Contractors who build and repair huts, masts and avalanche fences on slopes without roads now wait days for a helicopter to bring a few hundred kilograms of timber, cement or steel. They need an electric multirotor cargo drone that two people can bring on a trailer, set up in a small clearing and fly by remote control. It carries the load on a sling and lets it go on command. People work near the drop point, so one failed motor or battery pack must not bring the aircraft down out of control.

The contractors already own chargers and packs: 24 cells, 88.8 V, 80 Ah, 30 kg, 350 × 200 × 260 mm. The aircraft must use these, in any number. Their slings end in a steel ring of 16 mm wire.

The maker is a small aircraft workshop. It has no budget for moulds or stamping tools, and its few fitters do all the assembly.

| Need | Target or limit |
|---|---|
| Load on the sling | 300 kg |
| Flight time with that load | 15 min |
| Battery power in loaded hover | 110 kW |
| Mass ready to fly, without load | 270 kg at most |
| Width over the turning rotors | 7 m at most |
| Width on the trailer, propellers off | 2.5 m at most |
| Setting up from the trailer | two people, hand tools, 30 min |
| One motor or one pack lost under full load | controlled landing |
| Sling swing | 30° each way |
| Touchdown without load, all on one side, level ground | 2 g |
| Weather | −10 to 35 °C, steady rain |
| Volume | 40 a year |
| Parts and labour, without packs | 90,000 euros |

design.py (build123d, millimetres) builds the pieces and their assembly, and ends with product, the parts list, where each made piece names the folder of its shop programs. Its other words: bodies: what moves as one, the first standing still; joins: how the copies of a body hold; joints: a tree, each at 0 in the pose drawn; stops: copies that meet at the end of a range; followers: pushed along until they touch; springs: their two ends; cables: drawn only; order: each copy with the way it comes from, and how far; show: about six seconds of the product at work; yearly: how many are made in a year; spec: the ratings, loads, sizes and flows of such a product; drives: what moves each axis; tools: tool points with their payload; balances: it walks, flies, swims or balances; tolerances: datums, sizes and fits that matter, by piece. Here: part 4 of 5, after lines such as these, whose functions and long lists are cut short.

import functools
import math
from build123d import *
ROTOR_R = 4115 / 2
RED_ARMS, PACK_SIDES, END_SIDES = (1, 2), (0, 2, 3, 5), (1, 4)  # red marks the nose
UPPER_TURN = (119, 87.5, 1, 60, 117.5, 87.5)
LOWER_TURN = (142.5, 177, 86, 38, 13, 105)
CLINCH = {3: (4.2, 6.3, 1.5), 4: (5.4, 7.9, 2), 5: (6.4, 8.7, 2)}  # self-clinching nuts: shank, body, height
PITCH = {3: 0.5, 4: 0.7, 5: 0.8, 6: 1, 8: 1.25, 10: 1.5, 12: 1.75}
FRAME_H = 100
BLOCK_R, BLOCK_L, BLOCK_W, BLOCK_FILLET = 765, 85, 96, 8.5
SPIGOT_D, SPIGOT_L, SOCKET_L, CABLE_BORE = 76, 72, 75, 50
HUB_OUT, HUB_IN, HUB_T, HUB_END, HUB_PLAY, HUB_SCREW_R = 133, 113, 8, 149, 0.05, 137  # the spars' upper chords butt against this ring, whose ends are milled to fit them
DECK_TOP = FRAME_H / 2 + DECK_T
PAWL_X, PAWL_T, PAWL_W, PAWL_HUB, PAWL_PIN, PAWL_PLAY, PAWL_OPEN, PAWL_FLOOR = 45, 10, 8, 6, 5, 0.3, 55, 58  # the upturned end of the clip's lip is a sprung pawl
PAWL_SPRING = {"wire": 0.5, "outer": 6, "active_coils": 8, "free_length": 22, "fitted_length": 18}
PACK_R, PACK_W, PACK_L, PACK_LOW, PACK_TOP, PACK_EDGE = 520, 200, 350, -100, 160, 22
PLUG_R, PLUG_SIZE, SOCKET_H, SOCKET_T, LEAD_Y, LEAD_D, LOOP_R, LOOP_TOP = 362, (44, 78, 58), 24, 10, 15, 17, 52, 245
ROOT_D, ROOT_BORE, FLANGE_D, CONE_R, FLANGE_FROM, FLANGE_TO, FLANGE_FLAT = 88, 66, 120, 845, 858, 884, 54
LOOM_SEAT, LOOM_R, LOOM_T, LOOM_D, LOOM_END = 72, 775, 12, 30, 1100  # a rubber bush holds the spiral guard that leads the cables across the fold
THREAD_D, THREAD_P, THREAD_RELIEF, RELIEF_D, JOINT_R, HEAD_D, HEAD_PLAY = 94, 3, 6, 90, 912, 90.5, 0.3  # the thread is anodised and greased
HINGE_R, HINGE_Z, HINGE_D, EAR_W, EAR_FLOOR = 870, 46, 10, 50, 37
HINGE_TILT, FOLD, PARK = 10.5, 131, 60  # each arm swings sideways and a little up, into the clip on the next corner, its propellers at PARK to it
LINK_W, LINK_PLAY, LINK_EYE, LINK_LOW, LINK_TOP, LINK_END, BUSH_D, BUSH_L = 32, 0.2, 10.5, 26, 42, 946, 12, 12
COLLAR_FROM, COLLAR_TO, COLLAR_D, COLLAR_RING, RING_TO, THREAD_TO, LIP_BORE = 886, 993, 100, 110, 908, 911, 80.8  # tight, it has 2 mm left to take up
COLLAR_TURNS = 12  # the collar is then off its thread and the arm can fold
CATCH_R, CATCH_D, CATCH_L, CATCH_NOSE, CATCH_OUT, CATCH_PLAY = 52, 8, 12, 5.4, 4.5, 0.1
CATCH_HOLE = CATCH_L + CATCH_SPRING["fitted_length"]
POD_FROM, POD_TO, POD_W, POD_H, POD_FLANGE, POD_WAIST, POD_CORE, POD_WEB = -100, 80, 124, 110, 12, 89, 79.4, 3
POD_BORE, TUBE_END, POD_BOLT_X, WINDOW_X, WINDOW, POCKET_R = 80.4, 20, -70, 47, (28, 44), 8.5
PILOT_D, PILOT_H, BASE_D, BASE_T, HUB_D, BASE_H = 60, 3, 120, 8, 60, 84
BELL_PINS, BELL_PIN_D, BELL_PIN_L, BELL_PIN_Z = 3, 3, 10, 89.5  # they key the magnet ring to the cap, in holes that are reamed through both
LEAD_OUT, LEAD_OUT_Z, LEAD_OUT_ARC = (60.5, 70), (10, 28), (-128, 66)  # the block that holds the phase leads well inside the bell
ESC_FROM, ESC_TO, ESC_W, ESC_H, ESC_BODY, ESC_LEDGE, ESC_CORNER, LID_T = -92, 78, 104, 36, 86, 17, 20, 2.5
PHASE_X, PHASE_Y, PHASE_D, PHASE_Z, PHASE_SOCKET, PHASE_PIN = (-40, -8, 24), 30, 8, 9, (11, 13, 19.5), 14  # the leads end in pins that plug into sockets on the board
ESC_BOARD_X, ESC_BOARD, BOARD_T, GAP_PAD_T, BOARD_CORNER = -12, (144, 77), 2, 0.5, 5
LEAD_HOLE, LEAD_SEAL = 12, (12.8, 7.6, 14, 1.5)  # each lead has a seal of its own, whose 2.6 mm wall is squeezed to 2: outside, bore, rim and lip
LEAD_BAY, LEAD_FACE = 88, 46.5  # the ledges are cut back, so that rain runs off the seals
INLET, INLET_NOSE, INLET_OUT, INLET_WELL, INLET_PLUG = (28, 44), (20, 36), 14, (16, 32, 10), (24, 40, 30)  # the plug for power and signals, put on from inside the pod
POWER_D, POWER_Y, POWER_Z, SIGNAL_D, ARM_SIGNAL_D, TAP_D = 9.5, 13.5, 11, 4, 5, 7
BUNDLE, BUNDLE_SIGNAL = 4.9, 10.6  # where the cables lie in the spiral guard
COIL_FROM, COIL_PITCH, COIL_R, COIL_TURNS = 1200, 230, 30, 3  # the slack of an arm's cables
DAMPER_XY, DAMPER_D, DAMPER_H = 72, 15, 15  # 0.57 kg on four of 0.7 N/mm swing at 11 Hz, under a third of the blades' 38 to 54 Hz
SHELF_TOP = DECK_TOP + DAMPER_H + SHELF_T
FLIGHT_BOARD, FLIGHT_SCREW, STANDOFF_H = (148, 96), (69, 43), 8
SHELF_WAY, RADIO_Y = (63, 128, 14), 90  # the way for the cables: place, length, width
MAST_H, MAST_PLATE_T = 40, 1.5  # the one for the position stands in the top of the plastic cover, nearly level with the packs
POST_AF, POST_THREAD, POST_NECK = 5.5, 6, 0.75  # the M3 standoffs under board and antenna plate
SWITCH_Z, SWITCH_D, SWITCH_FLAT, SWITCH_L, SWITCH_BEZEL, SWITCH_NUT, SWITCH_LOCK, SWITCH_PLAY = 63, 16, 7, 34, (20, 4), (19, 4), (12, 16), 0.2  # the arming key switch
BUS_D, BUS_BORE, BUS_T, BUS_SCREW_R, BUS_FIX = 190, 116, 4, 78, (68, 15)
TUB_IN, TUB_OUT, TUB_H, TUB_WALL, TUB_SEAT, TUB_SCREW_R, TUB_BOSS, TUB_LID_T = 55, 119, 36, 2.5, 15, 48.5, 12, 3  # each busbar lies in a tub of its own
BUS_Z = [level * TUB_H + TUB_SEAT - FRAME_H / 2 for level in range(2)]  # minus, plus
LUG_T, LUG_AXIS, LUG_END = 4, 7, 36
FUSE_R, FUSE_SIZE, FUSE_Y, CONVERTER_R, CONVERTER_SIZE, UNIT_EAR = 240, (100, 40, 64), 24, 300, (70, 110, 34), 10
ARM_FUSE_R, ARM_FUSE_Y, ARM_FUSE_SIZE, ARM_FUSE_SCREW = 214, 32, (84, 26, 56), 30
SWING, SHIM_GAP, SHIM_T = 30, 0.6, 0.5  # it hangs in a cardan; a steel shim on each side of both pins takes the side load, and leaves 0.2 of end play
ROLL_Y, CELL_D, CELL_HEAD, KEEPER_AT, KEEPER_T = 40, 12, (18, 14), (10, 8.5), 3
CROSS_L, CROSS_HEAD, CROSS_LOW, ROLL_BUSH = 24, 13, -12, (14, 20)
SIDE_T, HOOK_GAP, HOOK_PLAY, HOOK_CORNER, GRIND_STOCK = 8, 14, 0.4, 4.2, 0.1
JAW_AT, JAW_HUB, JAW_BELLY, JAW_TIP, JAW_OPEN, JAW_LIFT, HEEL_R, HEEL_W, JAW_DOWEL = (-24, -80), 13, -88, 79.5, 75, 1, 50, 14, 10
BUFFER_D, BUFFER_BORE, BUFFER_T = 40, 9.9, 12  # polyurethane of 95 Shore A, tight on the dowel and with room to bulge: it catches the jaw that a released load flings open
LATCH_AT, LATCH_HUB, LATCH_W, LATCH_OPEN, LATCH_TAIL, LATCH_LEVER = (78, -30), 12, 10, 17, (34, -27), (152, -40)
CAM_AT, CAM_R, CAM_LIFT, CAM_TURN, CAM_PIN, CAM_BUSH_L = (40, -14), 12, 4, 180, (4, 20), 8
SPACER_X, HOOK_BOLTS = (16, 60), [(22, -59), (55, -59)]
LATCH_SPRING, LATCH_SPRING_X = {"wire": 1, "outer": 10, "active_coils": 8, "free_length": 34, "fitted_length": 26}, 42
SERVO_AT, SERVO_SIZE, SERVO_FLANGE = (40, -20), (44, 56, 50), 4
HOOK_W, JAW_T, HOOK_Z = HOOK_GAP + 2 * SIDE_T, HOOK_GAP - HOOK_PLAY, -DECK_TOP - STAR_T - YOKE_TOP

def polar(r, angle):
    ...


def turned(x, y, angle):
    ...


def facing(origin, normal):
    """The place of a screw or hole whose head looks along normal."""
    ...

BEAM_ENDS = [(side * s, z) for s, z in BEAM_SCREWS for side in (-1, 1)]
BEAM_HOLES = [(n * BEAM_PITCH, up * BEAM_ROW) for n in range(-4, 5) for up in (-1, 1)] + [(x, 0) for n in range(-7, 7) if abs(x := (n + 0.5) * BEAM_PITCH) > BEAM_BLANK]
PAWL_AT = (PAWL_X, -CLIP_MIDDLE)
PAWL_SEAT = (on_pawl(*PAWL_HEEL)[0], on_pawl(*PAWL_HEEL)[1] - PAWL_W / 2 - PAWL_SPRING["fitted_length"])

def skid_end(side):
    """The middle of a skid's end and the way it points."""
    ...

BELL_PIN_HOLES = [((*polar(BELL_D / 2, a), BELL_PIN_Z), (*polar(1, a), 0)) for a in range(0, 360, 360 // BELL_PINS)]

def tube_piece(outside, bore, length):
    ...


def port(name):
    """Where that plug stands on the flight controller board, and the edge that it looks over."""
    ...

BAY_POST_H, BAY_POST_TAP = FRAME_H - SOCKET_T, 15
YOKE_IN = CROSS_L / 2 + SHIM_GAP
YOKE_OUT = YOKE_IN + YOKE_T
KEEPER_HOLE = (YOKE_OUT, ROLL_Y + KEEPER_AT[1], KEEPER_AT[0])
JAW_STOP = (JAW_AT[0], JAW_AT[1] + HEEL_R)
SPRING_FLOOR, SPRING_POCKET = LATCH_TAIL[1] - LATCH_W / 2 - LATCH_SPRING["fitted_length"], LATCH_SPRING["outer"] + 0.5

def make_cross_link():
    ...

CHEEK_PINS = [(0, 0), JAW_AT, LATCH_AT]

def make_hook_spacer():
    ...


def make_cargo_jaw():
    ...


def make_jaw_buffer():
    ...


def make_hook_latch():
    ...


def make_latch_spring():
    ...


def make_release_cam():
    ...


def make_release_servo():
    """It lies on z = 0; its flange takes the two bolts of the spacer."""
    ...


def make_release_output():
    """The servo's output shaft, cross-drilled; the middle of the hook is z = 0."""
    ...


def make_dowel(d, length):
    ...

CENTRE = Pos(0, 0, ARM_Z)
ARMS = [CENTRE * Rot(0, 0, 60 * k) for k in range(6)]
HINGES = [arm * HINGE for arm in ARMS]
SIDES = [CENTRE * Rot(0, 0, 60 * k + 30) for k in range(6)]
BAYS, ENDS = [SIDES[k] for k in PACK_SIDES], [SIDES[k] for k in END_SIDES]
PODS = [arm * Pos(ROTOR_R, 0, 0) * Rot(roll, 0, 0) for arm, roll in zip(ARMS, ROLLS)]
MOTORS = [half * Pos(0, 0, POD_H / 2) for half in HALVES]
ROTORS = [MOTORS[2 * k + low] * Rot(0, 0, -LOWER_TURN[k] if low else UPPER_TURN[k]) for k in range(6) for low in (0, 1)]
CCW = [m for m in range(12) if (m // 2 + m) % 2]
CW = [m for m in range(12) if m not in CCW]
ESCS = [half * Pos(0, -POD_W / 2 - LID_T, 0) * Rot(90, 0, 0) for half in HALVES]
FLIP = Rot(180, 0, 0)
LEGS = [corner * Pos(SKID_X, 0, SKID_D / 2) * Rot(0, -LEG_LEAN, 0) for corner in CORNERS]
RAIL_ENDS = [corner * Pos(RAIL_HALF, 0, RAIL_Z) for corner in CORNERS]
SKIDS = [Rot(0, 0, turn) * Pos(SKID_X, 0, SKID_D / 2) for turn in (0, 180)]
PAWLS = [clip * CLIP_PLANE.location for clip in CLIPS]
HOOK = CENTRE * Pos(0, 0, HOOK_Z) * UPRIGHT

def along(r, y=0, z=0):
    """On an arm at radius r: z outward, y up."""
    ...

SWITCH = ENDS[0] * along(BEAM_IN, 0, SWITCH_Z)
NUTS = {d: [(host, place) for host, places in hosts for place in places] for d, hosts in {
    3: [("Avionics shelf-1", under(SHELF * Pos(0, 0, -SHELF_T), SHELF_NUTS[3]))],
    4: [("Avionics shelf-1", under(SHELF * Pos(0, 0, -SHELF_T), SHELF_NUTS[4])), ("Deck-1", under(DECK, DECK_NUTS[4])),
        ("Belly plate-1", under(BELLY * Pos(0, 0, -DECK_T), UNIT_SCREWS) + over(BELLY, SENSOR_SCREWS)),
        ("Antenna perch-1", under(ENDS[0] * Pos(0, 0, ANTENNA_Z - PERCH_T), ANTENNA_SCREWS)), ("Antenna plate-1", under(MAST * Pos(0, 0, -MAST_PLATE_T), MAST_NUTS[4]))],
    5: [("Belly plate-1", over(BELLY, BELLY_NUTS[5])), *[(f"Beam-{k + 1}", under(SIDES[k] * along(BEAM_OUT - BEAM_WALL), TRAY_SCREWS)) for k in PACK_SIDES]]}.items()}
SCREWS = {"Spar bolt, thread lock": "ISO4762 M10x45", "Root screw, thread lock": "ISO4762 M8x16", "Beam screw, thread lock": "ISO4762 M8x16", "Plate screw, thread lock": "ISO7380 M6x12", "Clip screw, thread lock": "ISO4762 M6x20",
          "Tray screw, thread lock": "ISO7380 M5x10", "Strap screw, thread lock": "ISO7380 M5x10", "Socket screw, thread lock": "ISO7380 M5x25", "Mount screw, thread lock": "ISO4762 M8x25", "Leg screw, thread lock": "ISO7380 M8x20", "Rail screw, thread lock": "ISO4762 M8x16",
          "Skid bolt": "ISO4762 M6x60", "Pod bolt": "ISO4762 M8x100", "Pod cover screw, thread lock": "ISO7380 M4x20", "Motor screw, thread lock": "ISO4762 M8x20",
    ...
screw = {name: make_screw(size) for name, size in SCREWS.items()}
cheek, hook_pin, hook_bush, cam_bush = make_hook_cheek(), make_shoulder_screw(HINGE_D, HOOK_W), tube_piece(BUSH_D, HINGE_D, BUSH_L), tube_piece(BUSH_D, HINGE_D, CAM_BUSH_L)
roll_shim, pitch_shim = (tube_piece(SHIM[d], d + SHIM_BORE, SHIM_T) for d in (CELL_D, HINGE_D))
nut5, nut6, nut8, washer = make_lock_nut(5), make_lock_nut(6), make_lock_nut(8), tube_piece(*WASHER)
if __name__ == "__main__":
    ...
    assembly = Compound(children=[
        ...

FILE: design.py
        HOOK * along(YOKE_OUT + KEEPER_T, *KEEPER_HOLE[1:]) * screw["Cell screw, thread lock"],  # Cell screw, thread lock-1
        *[HOOK * facing((side * YOKE_IN, ROLL_Y, 0), (-side, 0, 0)) * roll_shim for side in (-1, 1)],  # Roll shim
        HOOK * Rot(0, 90, 0) * make_cross_link(),  # Cross link-1
        HOOK * along(-ROLL_BUSH[1] / 2, ROLL_Y) * tube_piece(ROLL_BUSH[0], CELL_D, ROLL_BUSH[1]),  # Roll bush-1
        *[HOOK * facing((0, 0, side * HOOK_GAP / 2), (0, 0, -side)) * pitch_shim for side in (-1, 1)],  # Pitch shim
        *[HOOK * Pos(0, 0, side * (HOOK_GAP + SIDE_T) / 2) * cheek for side in (-1, 1)],  # Hook cheek
        *[HOOK * Pos(x, y, -BUSH_L / 2) * hook_bush for x, y in CHEEK_PINS],  # Hook bush
        *[HOOK * Pos(x, y, -HOOK_W / 2) * hook_pin for x, y in CHEEK_PINS],  # Hook pin
        *[HOOK * Pos(x, y, -HOOK_W / 2) * FLIP * nut8 for x, y in CHEEK_PINS],  # Hook nut
        HOOK * make_hook_spacer(),  # Hook spacer-1
        HOOK * make_cargo_jaw(),  # Cargo jaw-1
        HOOK * Pos(*JAW_STOP, -HOOK_W / 2) * make_dowel(JAW_DOWEL, HOOK_W),  # Jaw dowel-1
        HOOK * Pos(*JAW_STOP, -BUFFER_T / 2) * make_jaw_buffer(),  # Jaw buffer-1
        HOOK * make_hook_latch(),  # Hook latch-1
        HOOK * facing((LATCH_SPRING_X, SPRING_FLOOR, 0), (0, 1, 0)) * make_latch_spring(),  # Latch spring-1
        *[HOOK * facing((*CAM_AT, side * HOOK_GAP / 2), (0, 0, side)) * cam_bush for side in (-1, 1)],  # Cam bush
        HOOK * Pos(*CAM_AT) * make_release_cam(),  # Release cam-1
        HOOK * facing((CAM_AT[0], CAM_AT[1] + CAM_LIFT - CAM_R + 1, 0), (0, 1, 0)) * make_dowel(*CAM_PIN),  # Cam pin-1
        HOOK * Pos(0, 0, HOOK_W / 2) * make_release_servo(),  # Release servo-1
        HOOK * Pos(*CAM_AT) * make_release_output(),  # Release servo output-1
        *[HOOK * Pos(x, y, HOOK_W / 2 + SERVO_FLANGE) * screw["Servo bolt"] for x, y in HOOK_BOLTS],  # Servo bolt
        *[HOOK * Pos(x, y, -HOOK_W / 2) * FLIP * nut5 for x, y in HOOK_BOLTS],  # Servo nut
    ])


# ======== The product
def made(folder, material, finish, **more):
    return {"folder": folder, "material": material, "finish": finish, **more}


def bought(name, material, finish, grams, **more):
    return {"bought": name, "material": material, "finish": finish, "grams": grams, **more}


def thread(male, d, start, end, pitch=None, x=0):
    return {"male": male, "d": d, "pitch": pitch or PITCH[d], "from": [x, 0, start], "to": [x, 0, end]}


AL, AL7, SHEET = "aluminium 6061-T6", "aluminium 7075-T6", "aluminium 5052-H32"
BLACK, BRIGHT, CARBON = "#1b1b1d anodised aluminium", "polished aluminium", "#3a3d42 plastic"
MOTOR_KIT = "frameless outrunner motor 155 x 40, 36 slots, 42 poles, 29 rpm/V, 100 V 200 A peak supply current, sensorless"
PACK = "lithium battery pack 24S 88.8 V 80 Ah 7100 Wh, with management board, protection and thermistors"
CONNECTOR = "keyed anti-spark battery connector 125 V 700 A with pre-charge resistor and CAN pins"
INLET_PAIR = "sealed latching hybrid connector, board socket and cable plug, 2 x 250 A 250 V and 2 x 6 signal pins"
SERVO = "geared servo 12 V 2.4 A, 8 N m, 20 rpm, sealed, with position potentiometer"
KEY_SWITCH = "panel key switch 16 mm, 2 positions, maintained, 2 NO, 24 V 1 A, IP65, key out in both"
BUSH = "mild steel strip with sintered bronze and PTFE lining"
ROOT_THREAD = [thread(True, THREAD_D, FLANGE_TO + THREAD_RELIEF - BLOCK_R, JOINT_R - BLOCK_R, THREAD_P)]
PIECES = {
    "Belly plate": made("belly_plate", AL, BLACK), "Deck": made("deck", AL, "#2b323b paint"), "Corner block": made("corner_block", AL, BRIGHT),
    "Spar": made("spar", AL7, BLACK), "Beam": made("beam", AL, BLACK), "Lattice panel": made("lattice_panel", AL, BLACK), "Hub ring": made("hub_ring", AL, BLACK),
    "Stowage clip": made("stowage_clip", "PA12", "black plastic"), "Clip pawl": made("clip_pawl", "PA12", "black plastic"), "Pawl spring": made("pawl_spring", "stainless steel 304", "stainless steel"),
    "Pack tray": made("pack_tray", SHEET, BLACK), "Pack pad": made("pack_pad", "rubber EPDM", "black rubber"),
    "Leg mount": made("leg_mount", AL, BLACK), "Leg": made("leg", AL, BLACK), "Foot": made("foot", AL, "#55575a anodised aluminium"), "Cross rail": made("cross_rail", AL, BLACK),
    "Rail plug": made("rail_plug", AL, BLACK), "Skid": made("skid", AL, BLACK),
    "Root sleeve": made("root_sleeve", AL7, BRIGHT, threads=ROOT_THREAD), "Red root sleeve": made("root_sleeve", AL7, "#d81f34 anodised aluminium", threads=ROOT_THREAD),
    "Hinge link": made("hinge_link", AL7, BRIGHT), "Arm fitting": made("arm_fitting", AL7, BRIGHT), "Loom bush": made("loom_bush", "rubber EPDM", "black rubber"),
    "Thrust ring": made("thrust_ring", "phosphor bronze", "bronze"), "Collar catch": made("collar_catch", "stainless steel 303", "stainless steel"), "Catch spring": made("catch_spring", "stainless steel 304", "stainless steel"),
    "Lock collar": made("lock_collar", AL7, BRIGHT, threads=[thread(False, THREAD_D, 0, THREAD_TO - COLLAR_FROM, THREAD_P)]),
    "Pod bracket": made("pod_bracket", AL, BLACK), "Pod cover": made("pod_cover", "PA12", "black plastic"),
    "Motor base": made("motor_base", AL, BLACK), "Bell cap": made("bell_cap", AL, BLACK), "Motor shaft": made("motor_shaft", "stainless steel 420", "stainless steel"),
    "Bearing spacer": made("bearing_spacer", AL7, "aluminium"), "Rain cover": made("rain_cover", SHEET, BLACK), "Propeller clamp": made("propeller_clamp", AL7, BLACK),
    "Controller housing": made("controller_housing", AL, BLACK), "Controller lid": made("controller_lid", SHEET, BLACK), "Controller board": made("controller_board", "FR4", "green"),
    "Thermal pad": made("thermal_pad", "silicone", "grey rubber"), "Antenna plate": made("antenna_plate", AL, BLACK),
    "Lid gasket": made("lid_gasket", "foam", "black rubber"), "Pressure pad": made("pressure_pad", "foam", "grey rubber"), "Lamp bezel": made("lamp_bezel", SHEET, BLACK),
    "Busbar tub": made("busbar_tub", "PA12", "black plastic"), "Busbar lid": made("busbar_lid", "PC V0", "black plastic"), "Antenna perch": made("antenna_perch", SHEET, BLACK), "Perch sleeve": made("perch_sleeve", AL, BLACK),
    "Lamp lens": made("lamp_lens", "PC", "#c9f2dc plastic"), "Amber lens": made("amber_lens", "acrylic", "#f5a326 plastic"),
    "Busbar": made("busbar", "copper", "copper"), "Avionics shelf": made("avionics_shelf", AL, BLACK), "Flight controller board": made("flight_board", "FR4", "green"),
    "Cover gasket": made("cover_gasket", "foam", "black rubber"), "Centre cover": made("centre_cover", "PA12", "#2b323b paint"),
    "Hook star": made("hook_star", AL7, BLACK), "Hook yoke": made("hook_yoke", AL7, BLACK), "Cross link": made("cross_link", AL7, BLACK), "Hook cheek": made("hook_cheek", AL7, BLACK),
    "Hook spacer": made("hook_spacer", AL, BLACK), "Cargo jaw": made("cargo_jaw", "stainless steel 420", "stainless steel"), "Hook latch": made("hook_latch", "stainless steel 420", "stainless steel"),
    "Release cam": made("release_cam", "phosphor bronze", "bronze"), "Latch spring": made("latch_spring", "stainless steel 304", "stainless steel"), "Jaw buffer": made("jaw_buffer", "TPU", "black rubber"),
    **{name: {"bought": size, "finish": "stainless steel"} for name, size in SCREWS.items()},
    **{name: {"bought": "ISO7040 M8"} for name in ("Hook nut", "Hinge nut", "Pod nut", "Lug nut")}, **{name: {"bought": "ISO7040 M6"} for name in ("Skid nut", "Perch nut")}, "Servo nut": {"bought": "ISO7040 M5"},
    "Lid screw, thread lock": {"bought": "ISO10642 M3x8", "finish": "stainless steel"}, "Busbar screw": {"bought": "TAPPING 4.2x13"},
    "Roll shim": bought("shim ring 12 x 18 x 0.5, steel, DIN 988", "steel strip, cold rolled", "steel", 0.56), "Pitch shim": bought("shim ring 10 x 16 x 0.5, steel, DIN 988", "steel strip, cold rolled", "steel", 0.48),
    "Cam pin": {"bought": "ISO2338 4x20"}, "Pawl pin": {"bought": "ISO2338 5x28"},
    **{f"Clinch nut M{d}": {"bought": f"CLINCH M{d}"} for d in CLINCH}, "Clip washer": {"bought": "ISO7089 M6"},
    "Shaft nut, nylon patch": {"bought": "DIN1587 M12", "finish": "chrome"}, "Propeller pin": {"bought": "ISO2338 8x40"}, "Bell pin": {"bought": "ISO2338 3x10"}, "Tube pin": {"bought": "ISO2338 4x8"}, "Jaw dowel": {"bought": "ISO2338 10x30"},
    "Bearing outer ring": {"bought": "BEARING 6205"}, "Bearing inner ring": {"bought": "BEARING 6205"}, "Collar seal": {"bought": "ORING 80x2.5"},
    "Hinge pin": bought("shoulder screw 10 x 50, M8, ISO 7379, 12.9, zinc flake", "alloy steel 12.9", "zinc flake steel", 45, threads=[thread(True, 8, -2.8, -13)]),
    "Hook pin": bought("shoulder screw 10 x 30, M8, ISO 7379, 12.9, zinc flake", "alloy steel 12.9", "zinc flake steel", 33, threads=[thread(True, 8, -2.8, -13)]),
    "Catch knob, thread lock": bought("shoulder screw 4 x 6, M3, 12.9, zinc flake", "alloy steel 12.9", "zinc flake steel", 1.7, threads=[thread(True, 3, -1.5, -7)]),
    "Link pin": bought("hardened dowel pin 6 m6 x 50, steel, ISO 8734", "hardened steel", "steel", 11), "Star dowel": bought("hardened dowel pin 8 m6 x 24, steel, ISO 8734", "hardened steel", "steel", 9.5),
    **{name: bought("wrapped composite bush 10 x 12 x 12", BUSH, "tin-plated steel", 3.1) for name in ("Hinge bush", "Hook bush")},
    "Cam bush": bought("wrapped composite bush 10 x 12 x 8", BUSH, "tin-plated steel", 2.1), "Roll bush": bought("wrapped composite bush 12 x 14 x 20", BUSH, "tin-plated steel", 6),
    "Left arm tube": bought("roll-wrapped carbon fibre tube 80 x 3, cut and drilled, left", "carbon fibre", CARBON, 1250),
    "Right arm tube": bought("roll-wrapped carbon fibre tube 80 x 3, cut and drilled, right", "carbon fibre", CARBON, 1250),
    "Propeller CCW": bought("carbon fibre propeller 73 x 24 inch, counter-clockwise", "carbon fibre", "#3b434e plastic", 900),
    "Propeller CW": bought("carbon fibre propeller 73 x 24 inch, clockwise", "carbon fibre", "#3b434e plastic", 900),

    "Motor stator": bought(MOTOR_KIT, "electrical steel and copper", "#2e2420 paint", 2200), "Motor rotor": bought(MOTOR_KIT, "steel and neodymium magnets", "#232021 paint", 1100),
    "Belly grommet": bought("rubber grommet for a 30 mm hole, 30 x 24, 2 mm panel", "rubber", "black rubber", 4.2, flexible=True),
    "Lead seal": bought("flanged single-wire seal for an 8 mm cable in a 12 mm bore, 150 C", "silicone", "black rubber", 1),
    "Capacitor pack": bought("DC-link film capacitor 220 uF 160 V, 100 A ripple, 0.6 mOhm, 105 C, with two solder tabs", "PBT-GF30", "black plastic", 130),
    "Controller socket": bought(INLET_PAIR, "PBT-GF30", "black plastic", 45), "Controller plug": bought(INLET_PAIR, "PBT-GF30", "black plastic", 55),
    "Battery pack": bought(PACK, "aluminium", "#cfc9c0 paint", 29600), "Pack bumper": bought(PACK, "rubber", "black rubber", 200),
    **{f"{hand} pack foot": bought(PACK, "rubber", "black rubber", 30) for hand in ("Left", "Right")},
    "Girth strap": bought("polyester webbing strap 44 mm with cam buckles", "fabric", "#222224 fabric", 110), "Pack strap": bought("polyester webbing strap 44 mm with a cam buckle, a sewn eye and an eyelet", "fabric", "#222224 fabric", 95),
    "Pack socket": bought(CONNECTOR, "PA6-GF30", "black plastic", 190), "Pack plug": bought(CONNECTOR, "PA6-GF30", "black plastic", 240),
    "Skid plug": bought("domed rubber plug for round tube 38 x 2.5", "rubber", "black rubber", 22),
    "Bay post": bought("hexagon standoff M5 x 90, 10 across flats, female both ends", "aluminium", "aluminium", 19, threads=[thread(False, 5, 0, BAY_POST_TAP), thread(False, 5, BAY_POST_H, BAY_POST_H - BAY_POST_TAP)]),
    "Arm lug": bought("twin crimp lug 2 x 25 mm2, M8", "copper", "tin", 35), "Pack lug": bought("crimp lug 95 mm2, M8", "copper", "tin", 42),
    "Pack fuse": bought("bolt-down fuse 125 V DC 630 A in its covered holder", "PBT-GF30", "black plastic", 240),
    "Motor fuse": bought("bolt-down fuse 125 V DC 250 A in its covered holder", "PBT-GF30", "black plastic", 90, threads=[thread(False, 4, 0, 8, x=end * ARM_FUSE_SCREW) for end in (-1, 1)]),
    "Converter lug": bought("crimp lug 16 mm2, M8", "copper", "tin", 12), "Converter fuse": bought("fuse 125 V DC 5 A in its covered holder", "PBT-GF30", "black plastic", 45),
    "Converter": bought("DC-DC converter 60 to 120 V in, 12 V 10 A out, fused input, potted", "aluminium", "aluminium", 280),
    "Camera": bought("downward load camera 12 V 3 W with its own video link", "aluminium", "black paint", 90), "Height radar": bought("radar altimeter 12 V 2 W, CAN", "ABS", "white plastic", 95),
    "Radio": bought("command and telemetry radio 2.4 GHz, 12 V 3 W, with a coaxial socket", "ABS", "black plastic", 40),
    "Radio antenna": bought("sealed flange-mount sleeve dipole 2.4 GHz, 150 mm, with a coaxial socket", "ABS", "black plastic", 30),
    "Key switch": bought(KEY_SWITCH, "zinc alloy", "chrome", 20, threads=[thread(True, SWITCH_D, 0, -SWITCH_L / 2, 1)]), "Key switch lock": bought(KEY_SWITCH, "brass", "chrome", 10),
    "Key switch nut": bought(KEY_SWITCH, "brass", "chrome", 3.5, threads=[thread(False, SWITCH_D, 0, SWITCH_NUT[1], 1)]),
    "RTK antenna": bought("sealed RTK GNSS antenna with receiver and compass, 12 V 1 W, CAN", "ABS", "black plastic", 50),
    "Shelf damper": bought("hollow silicone vibration damper 15 x 15, 0.7 N/mm, M4 stud and tapped hole", "silicone", "black rubber", 5, threads=[thread(True, 4, 0, -10), thread(False, 4, DAMPER_H, DAMPER_H - 5)]),
    "Board standoff": bought("hexagon standoff M3 x 8, male and female", "brass", "brass", 2, threads=[thread(True, 3, 0, -POST_THREAD), thread(False, 3, STANDOFF_H, STANDOFF_H - POST_THREAD)]),
    "Antenna post, thread lock": bought("male-female hexagon standoff M3 x 40 + 6, 5.5 across flats, brass", "brass", "brass", 8.91,
                                        threads=[thread(True, 3, -POST_NECK, -POST_THREAD), thread(False, 3, MAST_H, MAST_H - POST_THREAD)]),
    "Load cell": bought("load measuring pin 12 x 45, 1000 kg, 12 V 0.6 W, with CAN amplifier and keeper flag", "stainless steel", "stainless steel", 65),
    "Release servo": bought(SERVO, "aluminium", "black paint", 300), "Release servo output": bought(SERVO, "steel", "steel", 70),
}


def one(name, index):
    return f"{name}-{index + 1}"


def some(name, index, count=1):
    """The copies that belong to the index-th of like units, count to each."""
    return [one(name, index * count + n) for n in range(count)]


def each(names, index):
    return [copy for name, count in names.items() for copy in some(name, index, count)]


def point(place, *xyz):
    return [round(v, 3) for v in (place * Pos(*xyz)).position]


def way(place, *xyz):
    return [round(v, 6) for v in ((place * Pos(*xyz)).position - place.position).normalized()]


def root_of(k):
    return one("Red root sleeve", RED_ARMS.index(k)) if k in RED_ARMS else one("Root sleeve", k - sum(red < k for red in RED_ARMS))


def tube_of(k):
    return one("Right arm tube" if k % 2 else "Left arm tube", k // 2)


def propeller_of(m):
    return one("Propeller CCW", CCW.index(m)) if m in CCW else one("Propeller CW", CW.index(m))


ARM = [f"arm {k + 1}" for k in range(6)]
COLLAR = [f"collar {k + 1}" for k in range(6)]
CATCH = [f"catch {k + 1}" for k in range(6)]
PAWL = [f"pawl {k + 1}" for k in range(6)]
FOLDS = [f"fold {k + 1}" for k in range(6)]
ROTOR = [f"{level} rotor {k + 1}" for k in range(6) for level in ("upper", "lower")]
ON_ARM = {"Hinge link": 1, "Hinge bush": 2, "Link pin": 2, "Arm fitting": 1, "Tube pin": 2, "Thrust ring": 2, "Pod bracket": 1, "Pod bolt": 1, "Pod nut": 1, "Pod cover": 1, "Pod cover screw, thread lock": 4}
ON_STATOR = {"Motor base": 1, "Motor screw, thread lock": 4, "Motor stator": 1, "Bearing outer ring": 2, "Controller housing": 1, "Thermal pad": 1, "Controller board": 1, "Board screw, thread lock": 4,
             "Lamp lens": 1, "Amber lens": 1, "Controller lid": 1, "Lid gasket": 1, "Lid screw, thread lock": 4, "Lamp bezel": 1, "Bezel screw, thread lock": 3, "Capacitor pack": 1, "Pressure pad": 1,
             "Controller socket": 1, "Controller plug": 1, "Lead seal": 3, "Controller screw, thread lock": 4}
ON_ROTOR = {"Bearing inner ring": 2, "Bearing spacer": 1, "Motor shaft": 1, "Motor rotor": 1, "Bell cap": 1, "Bell pin": BELL_PINS, "Rain cover": 1, "Propeller clamp": 1, "Propeller pin": 4, "Shaft nut, nylon patch": 1}
ON_PACK = {"Pack bumper": 2, "Left pack foot": 2, "Right pack foot": 2}
ON_HOOK = {"Hook cheek": 2, "Pitch shim": 2, "Hook pin": 3, "Hook nut": 3, "Hook spacer": 1, "Jaw dowel": 1, "Jaw buffer": 1, "Latch spring": 1, "Cam bush": 2, "Release servo": 1, "Servo bolt": 2, "Servo nut": 2}
BODIES = {"frame": ["Belly plate-1"], "cross link": ["Cross link-1", "Roll bush-1", "Hook bush-1"], "hook": each(ON_HOOK, 0), "jaw": ["Cargo jaw-1", "Hook bush-2"],
          "latch": ["Hook latch-1", "Hook bush-3"], "cam": ["Release cam-1", "Cam pin-1", "Release servo output-1"], "key": ["Key switch lock-1"]}


def hook_hinge(name, on, moves, at, axis, ends, **more):
    return {"name": name, "type": "hinge", "on": on, "moves": moves, "at": point(HOOK, *at, 0), "axis": way(HOOK, *axis), "range": ends, **more}


def unscrewed(k):
    return {f"{COLLAR[k]}.turn": 360 * COLLAR_TURNS, f"{COLLAR[k]}.slide": THREAD_P * COLLAR_TURNS}


def parked(k):
    """The turns that lay an arm's two propellers at the angle in which they pass the other arms."""
    return {ROTOR[2 * k + low]: PARK - (LOWER_TURN if low else UPPER_TURN)[k] for low in (0, 1)}


JOINTS = [hook_hinge("hook roll", "frame", "cross link", (0, ROLL_Y), (1, 0, 0), [-SWING, SWING], holds_by="load"),
          hook_hinge("hook pitch", "cross link", "hook", (0, 0), (0, 0, 1), [-SWING, SWING], holds_by="load"),
          hook_hinge("cargo release", "hook", "cam", CAM_AT, (0, 0, 1), [0, CAM_TURN]), hook_hinge("latch", "hook", "latch", LATCH_AT, (0, 0, 1), [0, LATCH_OPEN]),
          hook_hinge("jaw", "hook", "jaw", JAW_AT, (0, 0, -1), [-JAW_LIFT, JAW_OPEN], after={"cargo release": CAM_TURN}, holds_by=["Cargo jaw-1", "Hook latch-1"]),
          {"name": "arming key", "type": "hinge", "on": "frame", "moves": "key", "at": point(SWITCH, 0, 0, 0), "axis": way(SWITCH, 0, 0, 1), "range": [0, 90], "holds_by": ["Key switch lock-1", "Key switch-1"]}]
DRIVES = [{"joint": "cargo release", "by": ["Release servo-1", "Release servo output-1"], "rated": 8, "peak": 12, "speed": 120}]
STOPS = [{"joint": "latch", "at": LATCH_OPEN, "between": ["Hook latch-1", "Hook spacer-1"]}, {"joint": "jaw", "at": JAW_OPEN, "between": ["Cargo jaw-1", "Jaw buffer-1"]},
         {"joint": "jaw", "at": -JAW_LIFT, "between": ["Cargo jaw-1", "Hook spacer-1"]}]
FOLLOWERS = [{"joint": "latch", "between": ["Hook latch-1", "Release cam-1"], "toward": -1}]
SPRINGS = [{"copy": "Latch spring-1", "from": ["hook", point(HOOK, LATCH_SPRING_X, SPRING_FLOOR, 0)], "to": ["latch", point(HOOK, LATCH_SPRING_X, SPRING_FLOOR + LATCH_SPRING["fitted_length"], 0)]}]
JOINS = [[bush, host, "press"] for bush, host in (("Roll bush-1", "Cross link-1"), ("Hook bush-1", "Cross link-1"), ("Hook bush-2", "Cargo jaw-1"), ("Hook bush-3", "Hook latch-1"),
                                                  ("Cam bush-1", "Hook cheek-1"), ("Cam bush-2", "Hook cheek-2"))]
JOINS += [["Jaw dowel-1", "Hook cheek-1", "glue"], ["Jaw buffer-1", "Jaw dowel-1", "press"], ["Cam pin-1", "Release cam-1", "glue"], *[[dowel, "Hook star-1", "glue"] for dowel in some("Star dowel", 0, 6)]]
JOINS += [[one(f"Clinch nut M{d}", n), host, "press"] for d in NUTS for n, (host, _) in enumerate(NUTS[d])]
for k, arm in enumerate(HINGES):
    ahead = [(k + n) % 6 for n in (1, 2)]
    clip_name, pawl_name, knob_name, lip = one("Stowage clip", ahead[0]), one("Clip pawl", ahead[0]), one("Catch knob, thread lock", k), PAWLS[ahead[0]]
    BODIES[ARM[k]] = [tube_of(k), *each(ON_ARM, k), *each(ON_STATOR, 2 * k), *each(ON_STATOR, 2 * k + 1)]
    BODIES[COLLAR[k]], BODIES[CATCH[k]], BODIES[PAWL[k]] = each({"Lock collar": 1, "Collar seal": 1}, k), [one("Collar catch", k), knob_name], [pawl_name]
    # The collar turns and slides on its arm, where its O-ring holds it; over its first 26 mm it is a screw on the root sleeve's thread, barred by the pawl
    # The arms fold one over the root of the next, so the crew goes round twice: half way, then into the clips
    JOINTS += [{"name": FOLDS[k], "type": "hinge", "on": "frame", "moves": ARM[k], "at": point(arm, HINGE_R, 0, HINGE_Z), "axis": way(arm, 0, -1, 0), "range": [0, FOLD],
                "after": {**unscrewed(k), **parked(k), **{name: value for n in ahead for name, value in {**unscrewed(n), **parked(n), FOLDS[n]: FOLD}.items()}}},
               {"name": COLLAR[k], "type": "turn-slide", "on": ARM[k], "moves": COLLAR[k], "at": point(arm, COLLAR_FROM, 0, 0), "axis": way(arm, 1, 0, 0), "range": {"slide": [0, ROTOR_R + POD_FROM - COLLAR_TO]},
                "after": {CATCH[k]: CATCH_OUT}, "holds_by": [one("Collar seal", k), tube_of(k)]},
               {"name": CATCH[k], "type": "slide", "on": "frame", "moves": CATCH[k], "at": point(arm, FLANGE_TO, CATCH_R, 0), "axis": way(arm, -1, 0, 0), "range": [0, CATCH_OUT]},
               {"name": PAWL[k], "type": "hinge", "on": "frame", "moves": PAWL[k], "at": point(lip, *PAWL_AT, 0), "axis": way(lip, 0, 0, 1), "range": [0, PAWL_OPEN]}]
    SPRINGS.append({"copy": one("Catch spring", k), "from": ["frame", point(arm, FLANGE_TO - CATCH_HOLE, CATCH_R, 0)], "to": [CATCH[k], point(arm, FLANGE_TO - CATCH_L, CATCH_R, 0)]})
    SPRINGS.append({"copy": one("Pawl spring", ahead[0]), "from": ["frame", point(lip, *PAWL_SEAT, 0)], "to": [PAWL[k], point(lip, PAWL_SEAT[0], PAWL_SEAT[1] + PAWL_SPRING["fitted_length"], 0)]})
    FOLLOWERS.append({"joint": PAWL[k], "between": [pawl_name, tube_of(k)], "toward": -1})
    STOPS += [{"joint": FOLDS[k], "at": 0, "between": [one("Arm fitting", k), root_of(k)]}, {"joint": FOLDS[k], "at": FOLD, "between": [tube_of(k), clip_name]},
              *[{"joint": CATCH[k], "at": end, "between": [knob_name, root_of(k)]} for end in (0, CATCH_OUT)], *[{"joint": PAWL[k], "at": end, "between": [pawl_name, clip_name]} for end in (0, PAWL_OPEN)]]
    JOINS += [[root_of(k), one("Corner block", k), "glue"], [one("Loom bush", k), root_of(k), "glue"], [tube_of(k), one("Arm fitting", k), "glue"], [tube_of(k), one("Pod bracket", k), "glue"], [one("Pawl pin", ahead[0]), clip_name, "glue"],
              *[[bush, one("Hinge link", k), "press"] for bush in some("Hinge bush", k, 2)], *[[pin, one("Arm fitting", k), "glue"] for pin in each({"Link pin": 2, "Tube pin": 2, "Thrust ring": 2}, k)]]
for m, motor in enumerate(MOTORS):
    BODIES[ROTOR[m]] = [propeller_of(m), *each(ON_ROTOR, m)]
    JOINTS.append({"name": ROTOR[m], "type": "hinge", "on": ARM[m // 2], "moves": ROTOR[m], "at": point(motor, 0, 0, BASE_H), "axis": way(PODS[m // 2], 0, 0, 1)})
    DRIVES.append({"joint": ROTOR[m], "by": [one("Motor stator", m), one("Motor rotor", m)], "rated": 50, "peak": 80, "speed": 2245 * 6})
    JOINS += [[one("Motor stator", m), one("Motor base", m), "glue"], [one("Motor rotor", m), one("Bell cap", m), "glue"], [one("Bell cap", m), one("Motor shaft", m), "glue"],
              *[[ring, one("Motor base", m), "glue"] for ring in some("Bearing outer ring", m, 2)], *[[ring, one("Motor shaft", m), "press"] for ring in some("Bearing inner ring", m, 2)],
              *[[pin, one("Bell cap", m), "glue"] for pin in each({"Bell pin": BELL_PINS, "Propeller pin": 4}, m)], *[[lens, one("Controller housing", m), "glue"] for lens in each({"Lamp lens": 1, "Amber lens": 1}, m)],
              [one("Pressure pad", m), one("Capacitor pack", m), "glue"],
              *[[part, one("Controller board", m), "solder"] for part in each({"Capacitor pack": 1, "Controller socket": 1}, m)]]
for n, k in enumerate(PACK_SIDES):
    JOINS += [[one("Pack pad", n), one("Pack tray", n), "glue"], *[[bumper, one("Battery pack", n), "glue"] for bumper in each(ON_PACK, n)], [one("Skid plug", n), one("Skid", n // 2), "glue"],
              *[[one("Girth strap", n), held, "tie"] for held in (one("Battery pack", n), one("Pack tray", n))],
              *[[strap, held, "tie"] for strap in some("Pack strap", n, 2) for held in (one("Battery pack", n), one("Beam", k))]]


# ---- Order of assembly
def put(copies, place=None, towards=(0, 0, 1), travel=60):
    step = {"put": [copies] if isinstance(copies, str) else copies}
    return step if place is None else {**step, "from": way(place, *towards), "travel": travel}


def led(copy, place, *moves):
    """Put in by several straight moves, given from its place outward."""
    return {"put": [copy], "path": [[round(a - b, 3) for a, b in zip(point(place, *move), point(place, 0, 0, 0))] for move in moves]}


UP, DOWN, OUT, IN, LEFT, RIGHT = (0, 0, 1), (0, 0, -1), (1, 0, 0), (-1, 0, 0), (0, 1, 0), (0, -1, 0)


def with_nuts(host):
    return {"group": host.lower(), "steps": [put(host), *[put(one(f"Clinch nut M{d}", n), place, UP, 35) for d in NUTS for n, (on, place) in enumerate(NUTS[d]) if on == host]]}


def with_bushes(name, host, *bushes):
    return {"group": name, "steps": [put(host), *[put(bush, place, towards, 30) for bush, place, towards in bushes]]}


def busbar_steps(level):
    return [put(one("Busbar tub", level)), put(some("Lug nut", level, 12), CENTRE, UP, 40), put(one("Busbar", level), CENTRE, UP, 30), put(some("Busbar screw", level, 2), CENTRE, UP, 40)]


def spoke_steps(k):
    arm = ARMS[k]
    return [put(one("Corner block", k)), put(one("Spar", k), arm, IN), put(some("Spar bolt, thread lock", k, 2), arm, LEFT), put(root_of(k), arm, OUT, 90),
            put(one("Root screw, thread lock", 2 * k), arm, RIGHT, 30), put(one("Root screw, thread lock", 2 * k + 1), arm, LEFT, 30), put(one("Loom bush", k), arm, OUT, 150),
            put(one("Catch spring", k), arm, OUT), put(one("Collar catch", k), arm, OUT), put(one("Catch knob, thread lock", k), HINGES[k], LEFT, 20)]


def hook_steps():
    """Stacked on one cheek."""
    return [put("@cheek 1"), put("Jaw dowel-1", HOOK, UP, 20), put("Jaw buffer-1", HOOK, UP, 30), put("Hook spacer-1", HOOK, UP, 20), put("Latch spring-1", HOOK, LEFT, 70), put("@latch", HOOK, UP, 30), put("@jaw", HOOK, UP, 30),
            put("Release cam-1", HOOK, UP, 30), put("Pitch shim-1", HOOK, UP, 30), put("@cross link", HOOK, UP, 30), put("Pitch shim-2", HOOK, UP, 30), put("@cheek 2", HOOK, UP, 30),
            put(some("Hook pin", 0, 3), HOOK, UP), put(some("Hook nut", 0, 3), HOOK, DOWN, 20), put(["Release servo-1", "Release servo output-1"], HOOK, UP),
            put(some("Servo bolt", 0, 2), HOOK, UP, 100), put(some("Servo nut", 0, 2), HOOK, DOWN, 20), put("Cam pin-1", HOOK, LEFT, 40)]


def motor_steps(m):
    motor, esc, bearing = MOTORS[m], ESCS[m], lambda n: [one("Bearing outer ring", 2 * m + n), one("Bearing inner ring", 2 * m + n)]
    return [{"group": f"stator {m + 1}", "steps": [put(one("Motor base", m)), put(bearing(0), motor, DOWN, 30), put(one("Motor shaft", m), motor, DOWN, 180), put(one("Bearing spacer", m), motor, UP, 160),
                                                   put(bearing(1), motor, UP, 110), put(one("Motor stator", m), motor, UP, 150)]},
            {"group": f"bell {m + 1}", "steps": [put(one("Bell cap", m)), put(one("Motor rotor", m), motor, DOWN, 20),
                                                 *[put(pin, ROTORS[m], out, 20) for pin, (_, out) in zip(some("Bell pin", m, BELL_PINS), BELL_PIN_HOLES)], put(some("Propeller pin", m, 4), motor, UP, 30)]},
            {"group": f"board {m + 1}", "steps": [put(one("Controller board", m)), put(one("Controller socket", m), esc, DOWN, 20), put(one("Pressure pad", m), esc, DOWN, 20), put(one("Capacitor pack", m), esc, DOWN, 20)]},
            {"group": f"controller {m + 1}", "steps": [put(one("Controller housing", m)), put(one("Lamp lens", m), esc, UP, 30), put(one("Amber lens", m), esc, UP, 10), put(some("Lead seal", m, 3), esc, LEFT, 20), put(one("Thermal pad", m), esc, DOWN, 40),
                                                       put(f"@board {m + 1}", esc, DOWN, 40), put(some("Board screw, thread lock", m, 4), esc, DOWN, 50),
                                                       put(one("Lid gasket", m), esc, DOWN, 20), put(one("Controller lid", m), esc, DOWN, 20), put(some("Lid screw, thread lock", m, 4), esc, DOWN, 30),
                                                       put(one("Lamp bezel", m), esc, OUT, 10), put(some("Bezel screw, thread lock", m, 3), esc, OUT, 20)]}]


def arm_steps(k):
    arm, pod = HINGES[k], PODS[k]
    steps = [put(one("Arm fitting", k)), put(f"@link {k + 1}", arm, UP, 30), put(some("Link pin", k, 2), arm, LEFT, 70), put(tube_of(k), arm, OUT, 140), put(one("Tube pin", 2 * k), arm, RIGHT, 20), put(one("Tube pin", 2 * k + 1), arm, LEFT, 20),
             put(one("Thrust ring", 2 * k), arm, UP, 50), put(one("Thrust ring", 2 * k + 1), arm, DOWN, 50), put(f"@collar {k + 1}", arm, OUT, 1220), put(one("Pod bracket", k), pod, OUT, 140), put(one("Pod bolt", k), pod, LEFT, 130), put(one("Pod nut", k), pod, RIGHT, 40)]
    for m in (2 * k, 2 * k + 1):
        steps += [put(f"@stator {m + 1}", MOTORS[m], UP, 20), put(some("Motor screw, thread lock", m, 4), MOTORS[m], UP, 120), put(f"@bell {m + 1}", MOTORS[m], UP, 160),
                  led(f"@controller {m + 1}", ESCS[m], (0, -PHASE_PIN, 0), (0, 0, 60)), put(some("Controller screw, thread lock", m, 4), ESCS[m], UP),  # slid onto the pins of the phase leads
                  led(one("Controller plug", m), ESCS[m], (0, 0, -28), (60, 0, 0))]
    return steps + [put(one("Pod cover", k), pod, OUT, 30), put(some("Pod cover screw, thread lock", k, 4), pod, OUT, 40)]


def leg_steps(n):
    return [put(one("Leg mount", n), CENTRE, DOWN, 20), put(some("Mount screw, thread lock", n, 2), CENTRE, DOWN, 80), put(one("Leg", n), LEGS[n], DOWN, 60), put(one("Foot", n), LEGS[n], DOWN, 60),
            put(some("Leg screw, thread lock", n, 4)[::2], LEGS[n], RIGHT, 30), put(some("Leg screw, thread lock", n, 4)[1::2], LEGS[n], LEFT, 30)]


ORDER = [{"group": f"spoke {k + 1}", "steps": spoke_steps(k)} for k in range(6)]
ORDER += [with_bushes("cross link", "Cross link-1", ("Roll bush-1", HOOK, OUT), ("Hook bush-1", HOOK, UP)), with_bushes("jaw", "Cargo jaw-1", ("Hook bush-2", HOOK, UP)), with_bushes("latch", "Hook latch-1", ("Hook bush-3", HOOK, UP)),
          *[with_bushes(f"cheek {n + 1}", one("Hook cheek", n), (one("Cam bush", n), HOOK, UP)) for n in range(2)], {"group": "hook", "steps": hook_steps()}]
for m in range(12):
    ORDER += motor_steps(m)
for k in range(6):
    ORDER += [with_bushes(f"link {k + 1}", one("Hinge link", k), *[(bush, HINGES[k], side) for bush, side in zip(some("Hinge bush", k, 2), (RIGHT, LEFT))]),
              {"group": f"collar {k + 1}", "steps": [put(one("Lock collar", k)), put(one("Collar seal", k), ARMS[k], OUT, 20)]}, {"group": ARM[k], "steps": arm_steps(k)}]
RAIL_CORNERS = [(0, 3), (1, 2)]  # right and left end of each cross rail
for r, corners in enumerate(RAIL_CORNERS):
    ORDER.append({"group": f"rail {r + 1}", "steps": [put(one("Cross rail", r)), *[step for n in corners for step in (
        put(one("Rail plug", n), RAIL_ENDS[n], OUT), put(one("Leg screw, thread lock", 16 + 2 * n), RAIL_ENDS[n], RIGHT, 30), put(one("Leg screw, thread lock", 17 + 2 * n), RAIL_ENDS[n], LEFT, 30))]]})
ORDER += [with_nuts(host) for host in ("Belly plate-1", "Deck-1", "Avionics shelf-1", "Antenna perch-1", "Antenna plate-1", *[one("Beam", k) for k in PACK_SIDES])]
ORDER += [{"group": f"clip {k + 1}", "steps": [put(one("Stowage clip", k)), put(one("Pawl spring", k), lip, LEFT, 30), led(one("Clip pawl", k), lip, (0, 24, 0), (50, 0, 0)), put(one("Pawl pin", k), lip, UP, 40)]} for k, lip in enumerate(PAWLS)]
ORDER += [{"group": f"busbar {level + 1}", "steps": busbar_steps(level)} for level in range(2)]
ORDER += [put("@belly plate-1"), put("Belly grommet-1", CENTRE, DOWN, 30), *[put(f"@spoke {k + 1}", CENTRE, UP, 120) for k in range(6)], put(some("Plate screw, thread lock", 0, 18), CENTRE, DOWN, 30),
          put("Hook star-1", CENTRE, DOWN, 20), put(some("Star screw, thread lock", 0, 6), CENTRE, DOWN, 40), put(some("Star dowel", 0, 6), CENTRE, DOWN, 40)]
for k, side in enumerate(SIDES):
    ORDER += [put(one("@beam" if k in PACK_SIDES else "Beam", k), side, OUT, 160), put(some("Beam screw, thread lock", k, len(BEAM_ENDS)), side, OUT), put(one("Lattice panel", k), CENTRE, UP, 120)]
ORDER += [step for n in range(4) for step in leg_steps(n)]
ORDER += [put(f"@rail {r + 1}", CENTRE, (0, 2 * r - 1, 0)) for r in range(2)]
for n, place in enumerate(LEGS):
    ORDER += [put(one("Rail screw, thread lock", n), place, OUT, 80)]
for s, place in enumerate(SKIDS):
    ORDER += [put(one("Skid", s), LEGS[2 * s], DOWN, 40), *[put(one("Skid plug", 2 * s + n), place, skid_end(side)[1], 30) for n, side in enumerate((-1, 1))],
              put(some("Skid bolt", s, 2), LEGS[2 * s], OUT, 80), put(some("Skid nut", s, 2), LEGS[2 * s], IN, 20)]
ORDER += [put("Hook yoke-1", CENTRE, DOWN, 20), put(some("Yoke screw, thread lock", 0, 2), CENTRE, DOWN, 60), put(some("Roll shim", 0, 2), CENTRE, DOWN, 40), put("@hook", CENTRE, DOWN, 50),
          put("Load cell-1", HOOK, OUT), put("Cell screw, thread lock-1", HOOK, OUT, 40)]
# All that is wired goes in before the deck: fuses, sockets and arms, then their lugs on the minus busbar, then on the plus one
ORDER += [put(some("Pack fuse", 0, 4) + some("Converter", 0, 2) + some("Converter fuse", 0, 2), CENTRE, UP, 120), put(some("Unit screw, nylon patch", 0, 16), CENTRE, UP, 120),
          put(some("Motor fuse", 0, 12), CENTRE, UP, 120), put(some("Fuse screw, thread lock", 0, 24), CENTRE, DOWN, 20), put(["Camera-1", "Height radar-1", *some("Radio antenna", 0, 2)], CENTRE, DOWN, 20),
          put(some("Unit screw, nylon patch", 2, 8), CENTRE, DOWN, 160)]
for n, bay in enumerate(BAYS):
    ORDER += [put(one("Pack tray", n), CENTRE, DOWN, 120), put(some("Tray screw, thread lock", n, 4), bay, OUT, 20), put(some("Bay post", n, 2), CENTRE, UP, 120), put(some("Post screw, thread lock", n, 2), CENTRE, DOWN, 70),
              put(one("Pack pad", n), CENTRE, UP, 180), put([one("Pack socket", n), one("Pack plug", n)], CENTRE, UP, 20)]
ORDER += [put(some("Perch sleeve", 0, 2), ENDS[0], IN, 30), put("@antenna perch-1", ENDS[0], IN, 20), put(some("Perch bolt", 0, 2), ENDS[0], OUT), put(some("Perch nut", 0, 2), ENDS[0], IN, 20), put(["Key switch-1", "Key switch lock-1"], SWITCH, UP, 70),
          put("Key switch nut-1", SWITCH, DOWN, 70), put("RTK antenna-1", CENTRE, UP, 40), put(some("Unit screw, nylon patch", 14, 2), CENTRE, UP, 40)]
for k, arm in enumerate(HINGES):
    ORDER += [put(f"@{ARM[k]}", arm, OUT, 80), put(one("Hinge pin", k), arm, RIGHT, 100), put(one("Hinge nut", k), arm, LEFT)]
for level in range(2):
    ORDER += [put(f"@busbar {level + 1}", CENTRE, UP, 120), put(each({"Arm lug": 6, "Pack lug": 4, "Converter lug": 2}, level), CENTRE, UP, 100), put(some("Lug screw", level, 12), CENTRE, UP, 100)]
ORDER += [put("Busbar lid-1", CENTRE), put(some("Tub screw, nylon patch", 0, 3), CENTRE, UP, 120), put("Hub ring-1", CENTRE, UP, 20), put("@deck-1", CENTRE, UP, 100),
          put(some("Plate screw, thread lock", 1, 18) + some("Hub screw, thread lock", 0, 6), CENTRE, UP, 30), put(some("Socket screw, thread lock", 0, 8), CENTRE, UP, 100),
          *[put(f"@clip {k + 1}", CENTRE, UP, 30) for k in range(6)], put(some("Clip washer", 0, 12), CENTRE, UP, 140), put(some("Clip screw, thread lock", 0, 12), CENTRE, UP, 140)]
ORDER += [put(some("Shelf damper", 0, 4), CENTRE, UP, 20), put("@avionics shelf-1", CENTRE, UP, 20), put(some("Shelf screw, thread lock", 0, 4), CENTRE, UP, 20),
          put(some("Board standoff", 0, 4) + some("Radio", 0, 2), CENTRE, UP, 20), put(some("Unit screw, nylon patch", 6, 4), CENTRE, UP, 40),
          put("Flight controller board-1", CENTRE), put(some("Antenna post, thread lock", 0, 4), CENTRE), put("@antenna plate-1", CENTRE), put(some("Antenna plate screw, thread lock", 0, 4), CENTRE),
          put("RTK antenna-2", CENTRE), put(some("Unit screw, nylon patch", 15, 2), CENTRE), put("Cover gasket-1", CENTRE, UP, 120), put("Centre cover-1", CENTRE, UP, 120), put(some("Cover screw, thread lock", 0, 4), CENTRE, UP, 120)]
for m, motor in enumerate(MOTORS):
    ORDER += [put(one("Rain cover", m), motor, UP, 80), put(propeller_of(m), motor, UP, 80), put(one("Propeller clamp", m), motor, UP, 30), put(one("Shaft nut, nylon patch", m), motor, UP, 30)]
for n in range(4):
    ORDER += [put([one("Battery pack", n), *each(ON_PACK, n)], CENTRE, UP, 300), {"put": [one("Girth strap", n)], "in_place": "threaded"},
              {"put": some("Pack strap", n, 2), "in_place": "threaded"}, put(some("Strap screw, thread lock", n, 2), CENTRE, DOWN, 70)]


# ---- Electrics
# 88.8 V (100.8 full), 1250 A in loaded hover and 2400 A at most: four packs, each by two 95 mm2 leads, its 700 A anti-spark plug and a 630 A fuse to the two busbars.
# A pack gives 312 A in hover, 417 A if another drops out, and 600 A at most; it reports its current by CAN. Pulling the plugs isolates the aircraft.
# Each motor draws 105 A in loaded hover and 200 A at most: from the busbars through its own 250 A fuse and two 25 mm2 cables in the arm to the plug of its controller, whose film capacitor takes the 76 A of ripple.
# Its three 16 mm2 phase leads, in the rotor's wash, carry about 160 A in hover and 245 A for seconds. No brake, no encoder.
# A throttle chop rings full packs' 100.8 V up to 117 V, and to 135 V with the switching peaks. Only parts of 150 V or more lie on that rail; the current sensors are isolated, and the 12 V converter has a filter and a clamp.
# 12 V, 4.5 A at most: two 10 A converters, each fused beside the busbars, feed the flight controller board through diodes. Radios, antennas, radar, camera, load cell and servo each have their own fuse there.
# Each of its two processors has its own fuse, reservoir and 3.3 V regulator. Each controller board makes its own 12 V for gate drivers and lamps.
# One signal cable to each arm, looped on to its second controller: a throttle pulse line for each motor, a stop line, the CAN pair and ground. A controller follows CAN, and its pulse line if CAN falls silent.
# The standby processor hears both radios and flies by CAN if the main one fails; a changeover then gives it the release servo and both radios' send lines.
# Each processor holds a run line high, and drops it on the remote's stop button or when it fails. Only when both are low do six gates raise the stop lines, which shut the bridges by their break inputs.
# The key switch on the front beam grounds both run lines, each by its own contact and cable: it is turned to safe before a pack is plugged in, and the remote arms the motors once the crew is clear.
# The stop lines are read back and tried before each flight. Pulse and stop lines end in optocouplers and have a resistor each, so a chafed cable touches its own arm only, and no single short, break or reset stops the aircraft.
# Packs, radar, load cell and RTK antennas report by a second CAN bus, the radios by serial lines; each radio has a coaxial cable to its antenna; the servo takes a pulse line.
# Cables end in crimped lugs on the fuses, and ties hold them to spars, beams, shelf and belly plate; these lugs and ties are not drawn
def cable(d, colour, *stations):
    return {"d": d, "finish": f"{colour} rubber", "through": [[body, point(place, *at), way(place, *to)] for body, place, at, to in stations]}


def from_shelf(foot, place, y, z):
    """Down through shelf and deck, and out between the busbars' lid and the hub ring to y beside an arm or side."""
    onward = (Vector(*point(place, HUB_END, y, 0)[:2]) - Vector(foot)).normalized()
    bend = Vector(foot) + onward * 16
    return [("frame", CENTRE, (*foot, PORT_Z - 15), DOWN), ("frame", CENTRE, (*foot, z + 16), DOWN), ("frame", CENTRE, (bend.X, bend.Y, z), tuple(onward)), ("frame", place, (HUB_END, y, z), OUT)]


def at_port(name):
    x, side = port(name)
    return "frame", CENTRE, (x, side * FLIGHT_BOARD[1] / 2, PORT_Z), (0, side, 0)


def from_port(name, place, y, z=38):
    x, side = port(name)
    return [at_port(name), *from_shelf((x, side * SHELF_WAY[0]), place, y, z)]


def loom(k, y, z):
    """Through the spiral guard, then in loose turns in the arm tube; these pay out the 150 mm that the fold takes, and the guard pushes it back."""
    stations, quarters = [("frame", ARMS[k], (LOOM_R, y, z), OUT), ("frame", ARMS[k], (LOOM_R + LOOM_D, y, z), OUT), (ARM[k], ARMS[k], (LOOM_END, y, z), OUT)], 4 * COIL_TURNS
    for n in range(quarters + 1 if y or z else 0):
        angle, r = math.degrees(math.atan2(z, y)) + 90 * n, COIL_R if 0 < n < quarters else COIL_R - 6
        stations.append((ARM[k], ARMS[k], (COIL_FROM + n * COIL_PITCH / 4, *polar(r, angle)), (COIL_PITCH, *polar(2 * math.pi * r, angle + 90))))
    return stations


def phase_lead(k, esc, x):
    """From its socket through its seal, and in one bend to the stator's block; both are screwed to the pod, so the pin cannot back out."""
    axis, start, end = POD_W / 2 + LID_T, LEAD_FACE + LEAD_SEAL[3], POD_H / 2 + sum(LEAD_OUT_Z) / 2 - 3
    r = math.hypot(x, axis + PHASE_Z)
    ahead, inward = polar(1, 2 * math.degrees(math.atan2(r - LEAD_OUT[1], end - start)))
    return cable(PHASE_D, "black", (ARM[k], esc, (x, PHASE_Y + PHASE_SOCKET[1] / 2, PHASE_Z), LEFT), (ARM[k], esc, (x, start, PHASE_Z), LEFT),
                 (ARM[k], esc, (x * LEAD_OUT[1] / r, end, (axis + PHASE_Z) * LEAD_OUT[1] / r - axis), (-inward * x / r, ahead, -inward * (axis + PHASE_Z) / r)))


CABLES = []
PORT_Z = SHELF_TOP + STANDOFF_H + BOARD_T + 2
LUG_Z = [z + BUS_T + LUG_AXIS for z in BUS_Z]
LUG_R, BORE_R = BUS_SCREW_R + LUG_END, BLOCK_R - SOCKET_L
PLUG_SIDE, PLUG_BACK = WINDOW_X - INLET_PLUG[0] / 2, -INLET_OUT - INLET_PLUG[2]

for k, (arm, pod) in enumerate(zip(ARMS, PODS)):
    for m, side in ((2 * k, -1), (2 * k + 1, 1)):
        esc, y = ESCS[m], side * POWER_Y
        fuse_in, fuse_out = [("frame", arm, (ARM_FUSE_R + end * ARM_FUSE_SIZE[0] / 2, side * ARM_FUSE_Y, ARM_FUSE_SIZE[2] - FRAME_H / 2 - 7), OUT) for end in (-1, 1)]
        minus, plus = [("frame", arm, (LUG_R, y, z), OUT) for z in LUG_Z]
        CABLES.append(cable(POWER_D, "black", plus, fuse_in))
        for pole, start in ((-1, [minus, ("frame", arm, (ARM_FUSE_R + ARM_FUSE_SIZE[0] / 2, y, LUG_Z[0]), OUT)]), (1, [fuse_out])):
            z = -side * pole * POWER_Z
            CABLES.append(cable(POWER_D, "black", *start, ("frame", arm, (350, y, z), OUT), ("frame", arm, (BORE_R, y, z), OUT), *loom(k, side * BUNDLE, math.copysign(BUNDLE, z)), (ARM[k], pod, (POD_FROM, y, z), OUT),
                                (ARM[k], pod, (POD_BOLT_X + 15, y, z), OUT), (ARM[k], esc, (PLUG_SIDE, pole * POWER_Z, PLUG_BACK + 6), OUT)))
        CABLES += [phase_lead(k, esc, x) for x in PHASE_X]
    x, side = port(ARM[k])
    hand = math.copysign(1, turned(x, side * SHELF_WAY[0], -60 * k)[1])  # it keeps to its own side of the spar
    CABLES += [cable(ARM_SIGNAL_D, "grey", *from_port(ARM[k], arm, hand * 13.5), ("frame", arm, (300, hand * 11.2, 18.8), OUT), ("frame", arm, (BORE_R, hand * 11.2, 18.8), OUT), *loom(k, 0, BUNDLE_SIGNAL),
                     (ARM[k], pod, (POD_FROM, 0, 22), OUT), (ARM[k], pod, (POD_BOLT_X + 15, 0, 22), OUT), (ARM[k], pod, (-10, 0, 0), OUT), (ARM[k], ESCS[2 * k], (PLUG_SIDE, 0, PLUG_BACK + 6), OUT)),
               cable(ARM_SIGNAL_D, "grey", (ARM[k], ESCS[2 * k], (WINDOW_X, 0, PLUG_BACK), DOWN), (ARM[k], ESCS[2 * k + 1], (WINDOW_X, 0, PLUG_BACK), UP)),
               cable(LOOM_D, "black", *loom(k, 0, 0))]  # the spiral guard
for n, bay in enumerate(BAYS):
    flange = FRAME_H / 2 - SOCKET_T
    for y, d, colour in ((LEAD_Y, LEAD_D, "#c8202a"), (-LEAD_Y, LEAD_D, "black"), (0, SIGNAL_D, "black")):
        CABLES.append(cable(d, colour, ("frame", bay, (PLUG_R + 2 * LOOP_R, y, PACK_TOP), UP), ("frame", bay, (PLUG_R + 2 * LOOP_R, y, LOOP_TOP - LOOP_R), UP), ("frame", bay, (PLUG_R + LOOP_R, y, LOOP_TOP), IN),
                            ("frame", bay, (PLUG_R, y, LOOP_TOP - LOOP_R), DOWN), ("frame", bay, (PLUG_R, y, DECK_TOP + SOCKET_H + PLUG_SIZE[2]), DOWN)))
    CABLES += [cable(LEAD_D, "#c8202a", ("frame", bay, (PLUG_R, LEAD_Y, flange), DOWN), ("frame", bay, (PLUG_R - LOOP_R, LEAD_Y, flange - LOOP_R), IN), ("frame", bay, (FUSE_R + FUSE_SIZE[0] / 2, LEAD_Y, flange - LOOP_R), IN)),
               cable(LEAD_D, "#c8202a", ("frame", bay, (FUSE_R - FUSE_SIZE[0] / 2, LEAD_Y, 0), IN), ("frame", bay, (TUB_OUT, 0, LUG_Z[1]), IN), ("frame", bay, (LUG_R, 0, LUG_Z[1]), IN)),
               cable(LEAD_D, "black", ("frame", bay, (PLUG_R, -LEAD_Y, flange), DOWN), ("frame", bay, (PLUG_R - flange + LUG_Z[0], -LEAD_Y, LUG_Z[0]), IN), ("frame", bay, (190, -LEAD_Y, LUG_Z[0]), IN),
                     ("frame", bay, (TUB_OUT, 0, LUG_Z[0]), IN), ("frame", bay, (LUG_R, 0, LUG_Z[0]), IN)),
               cable(SIGNAL_D, "grey", *from_port(f"pack {n + 1}", bay, 0, 32), ("frame", bay, (PLUG_R - 16, 0, flange - 16), OUT), ("frame", bay, (PLUG_R, 0, flange), UP))]
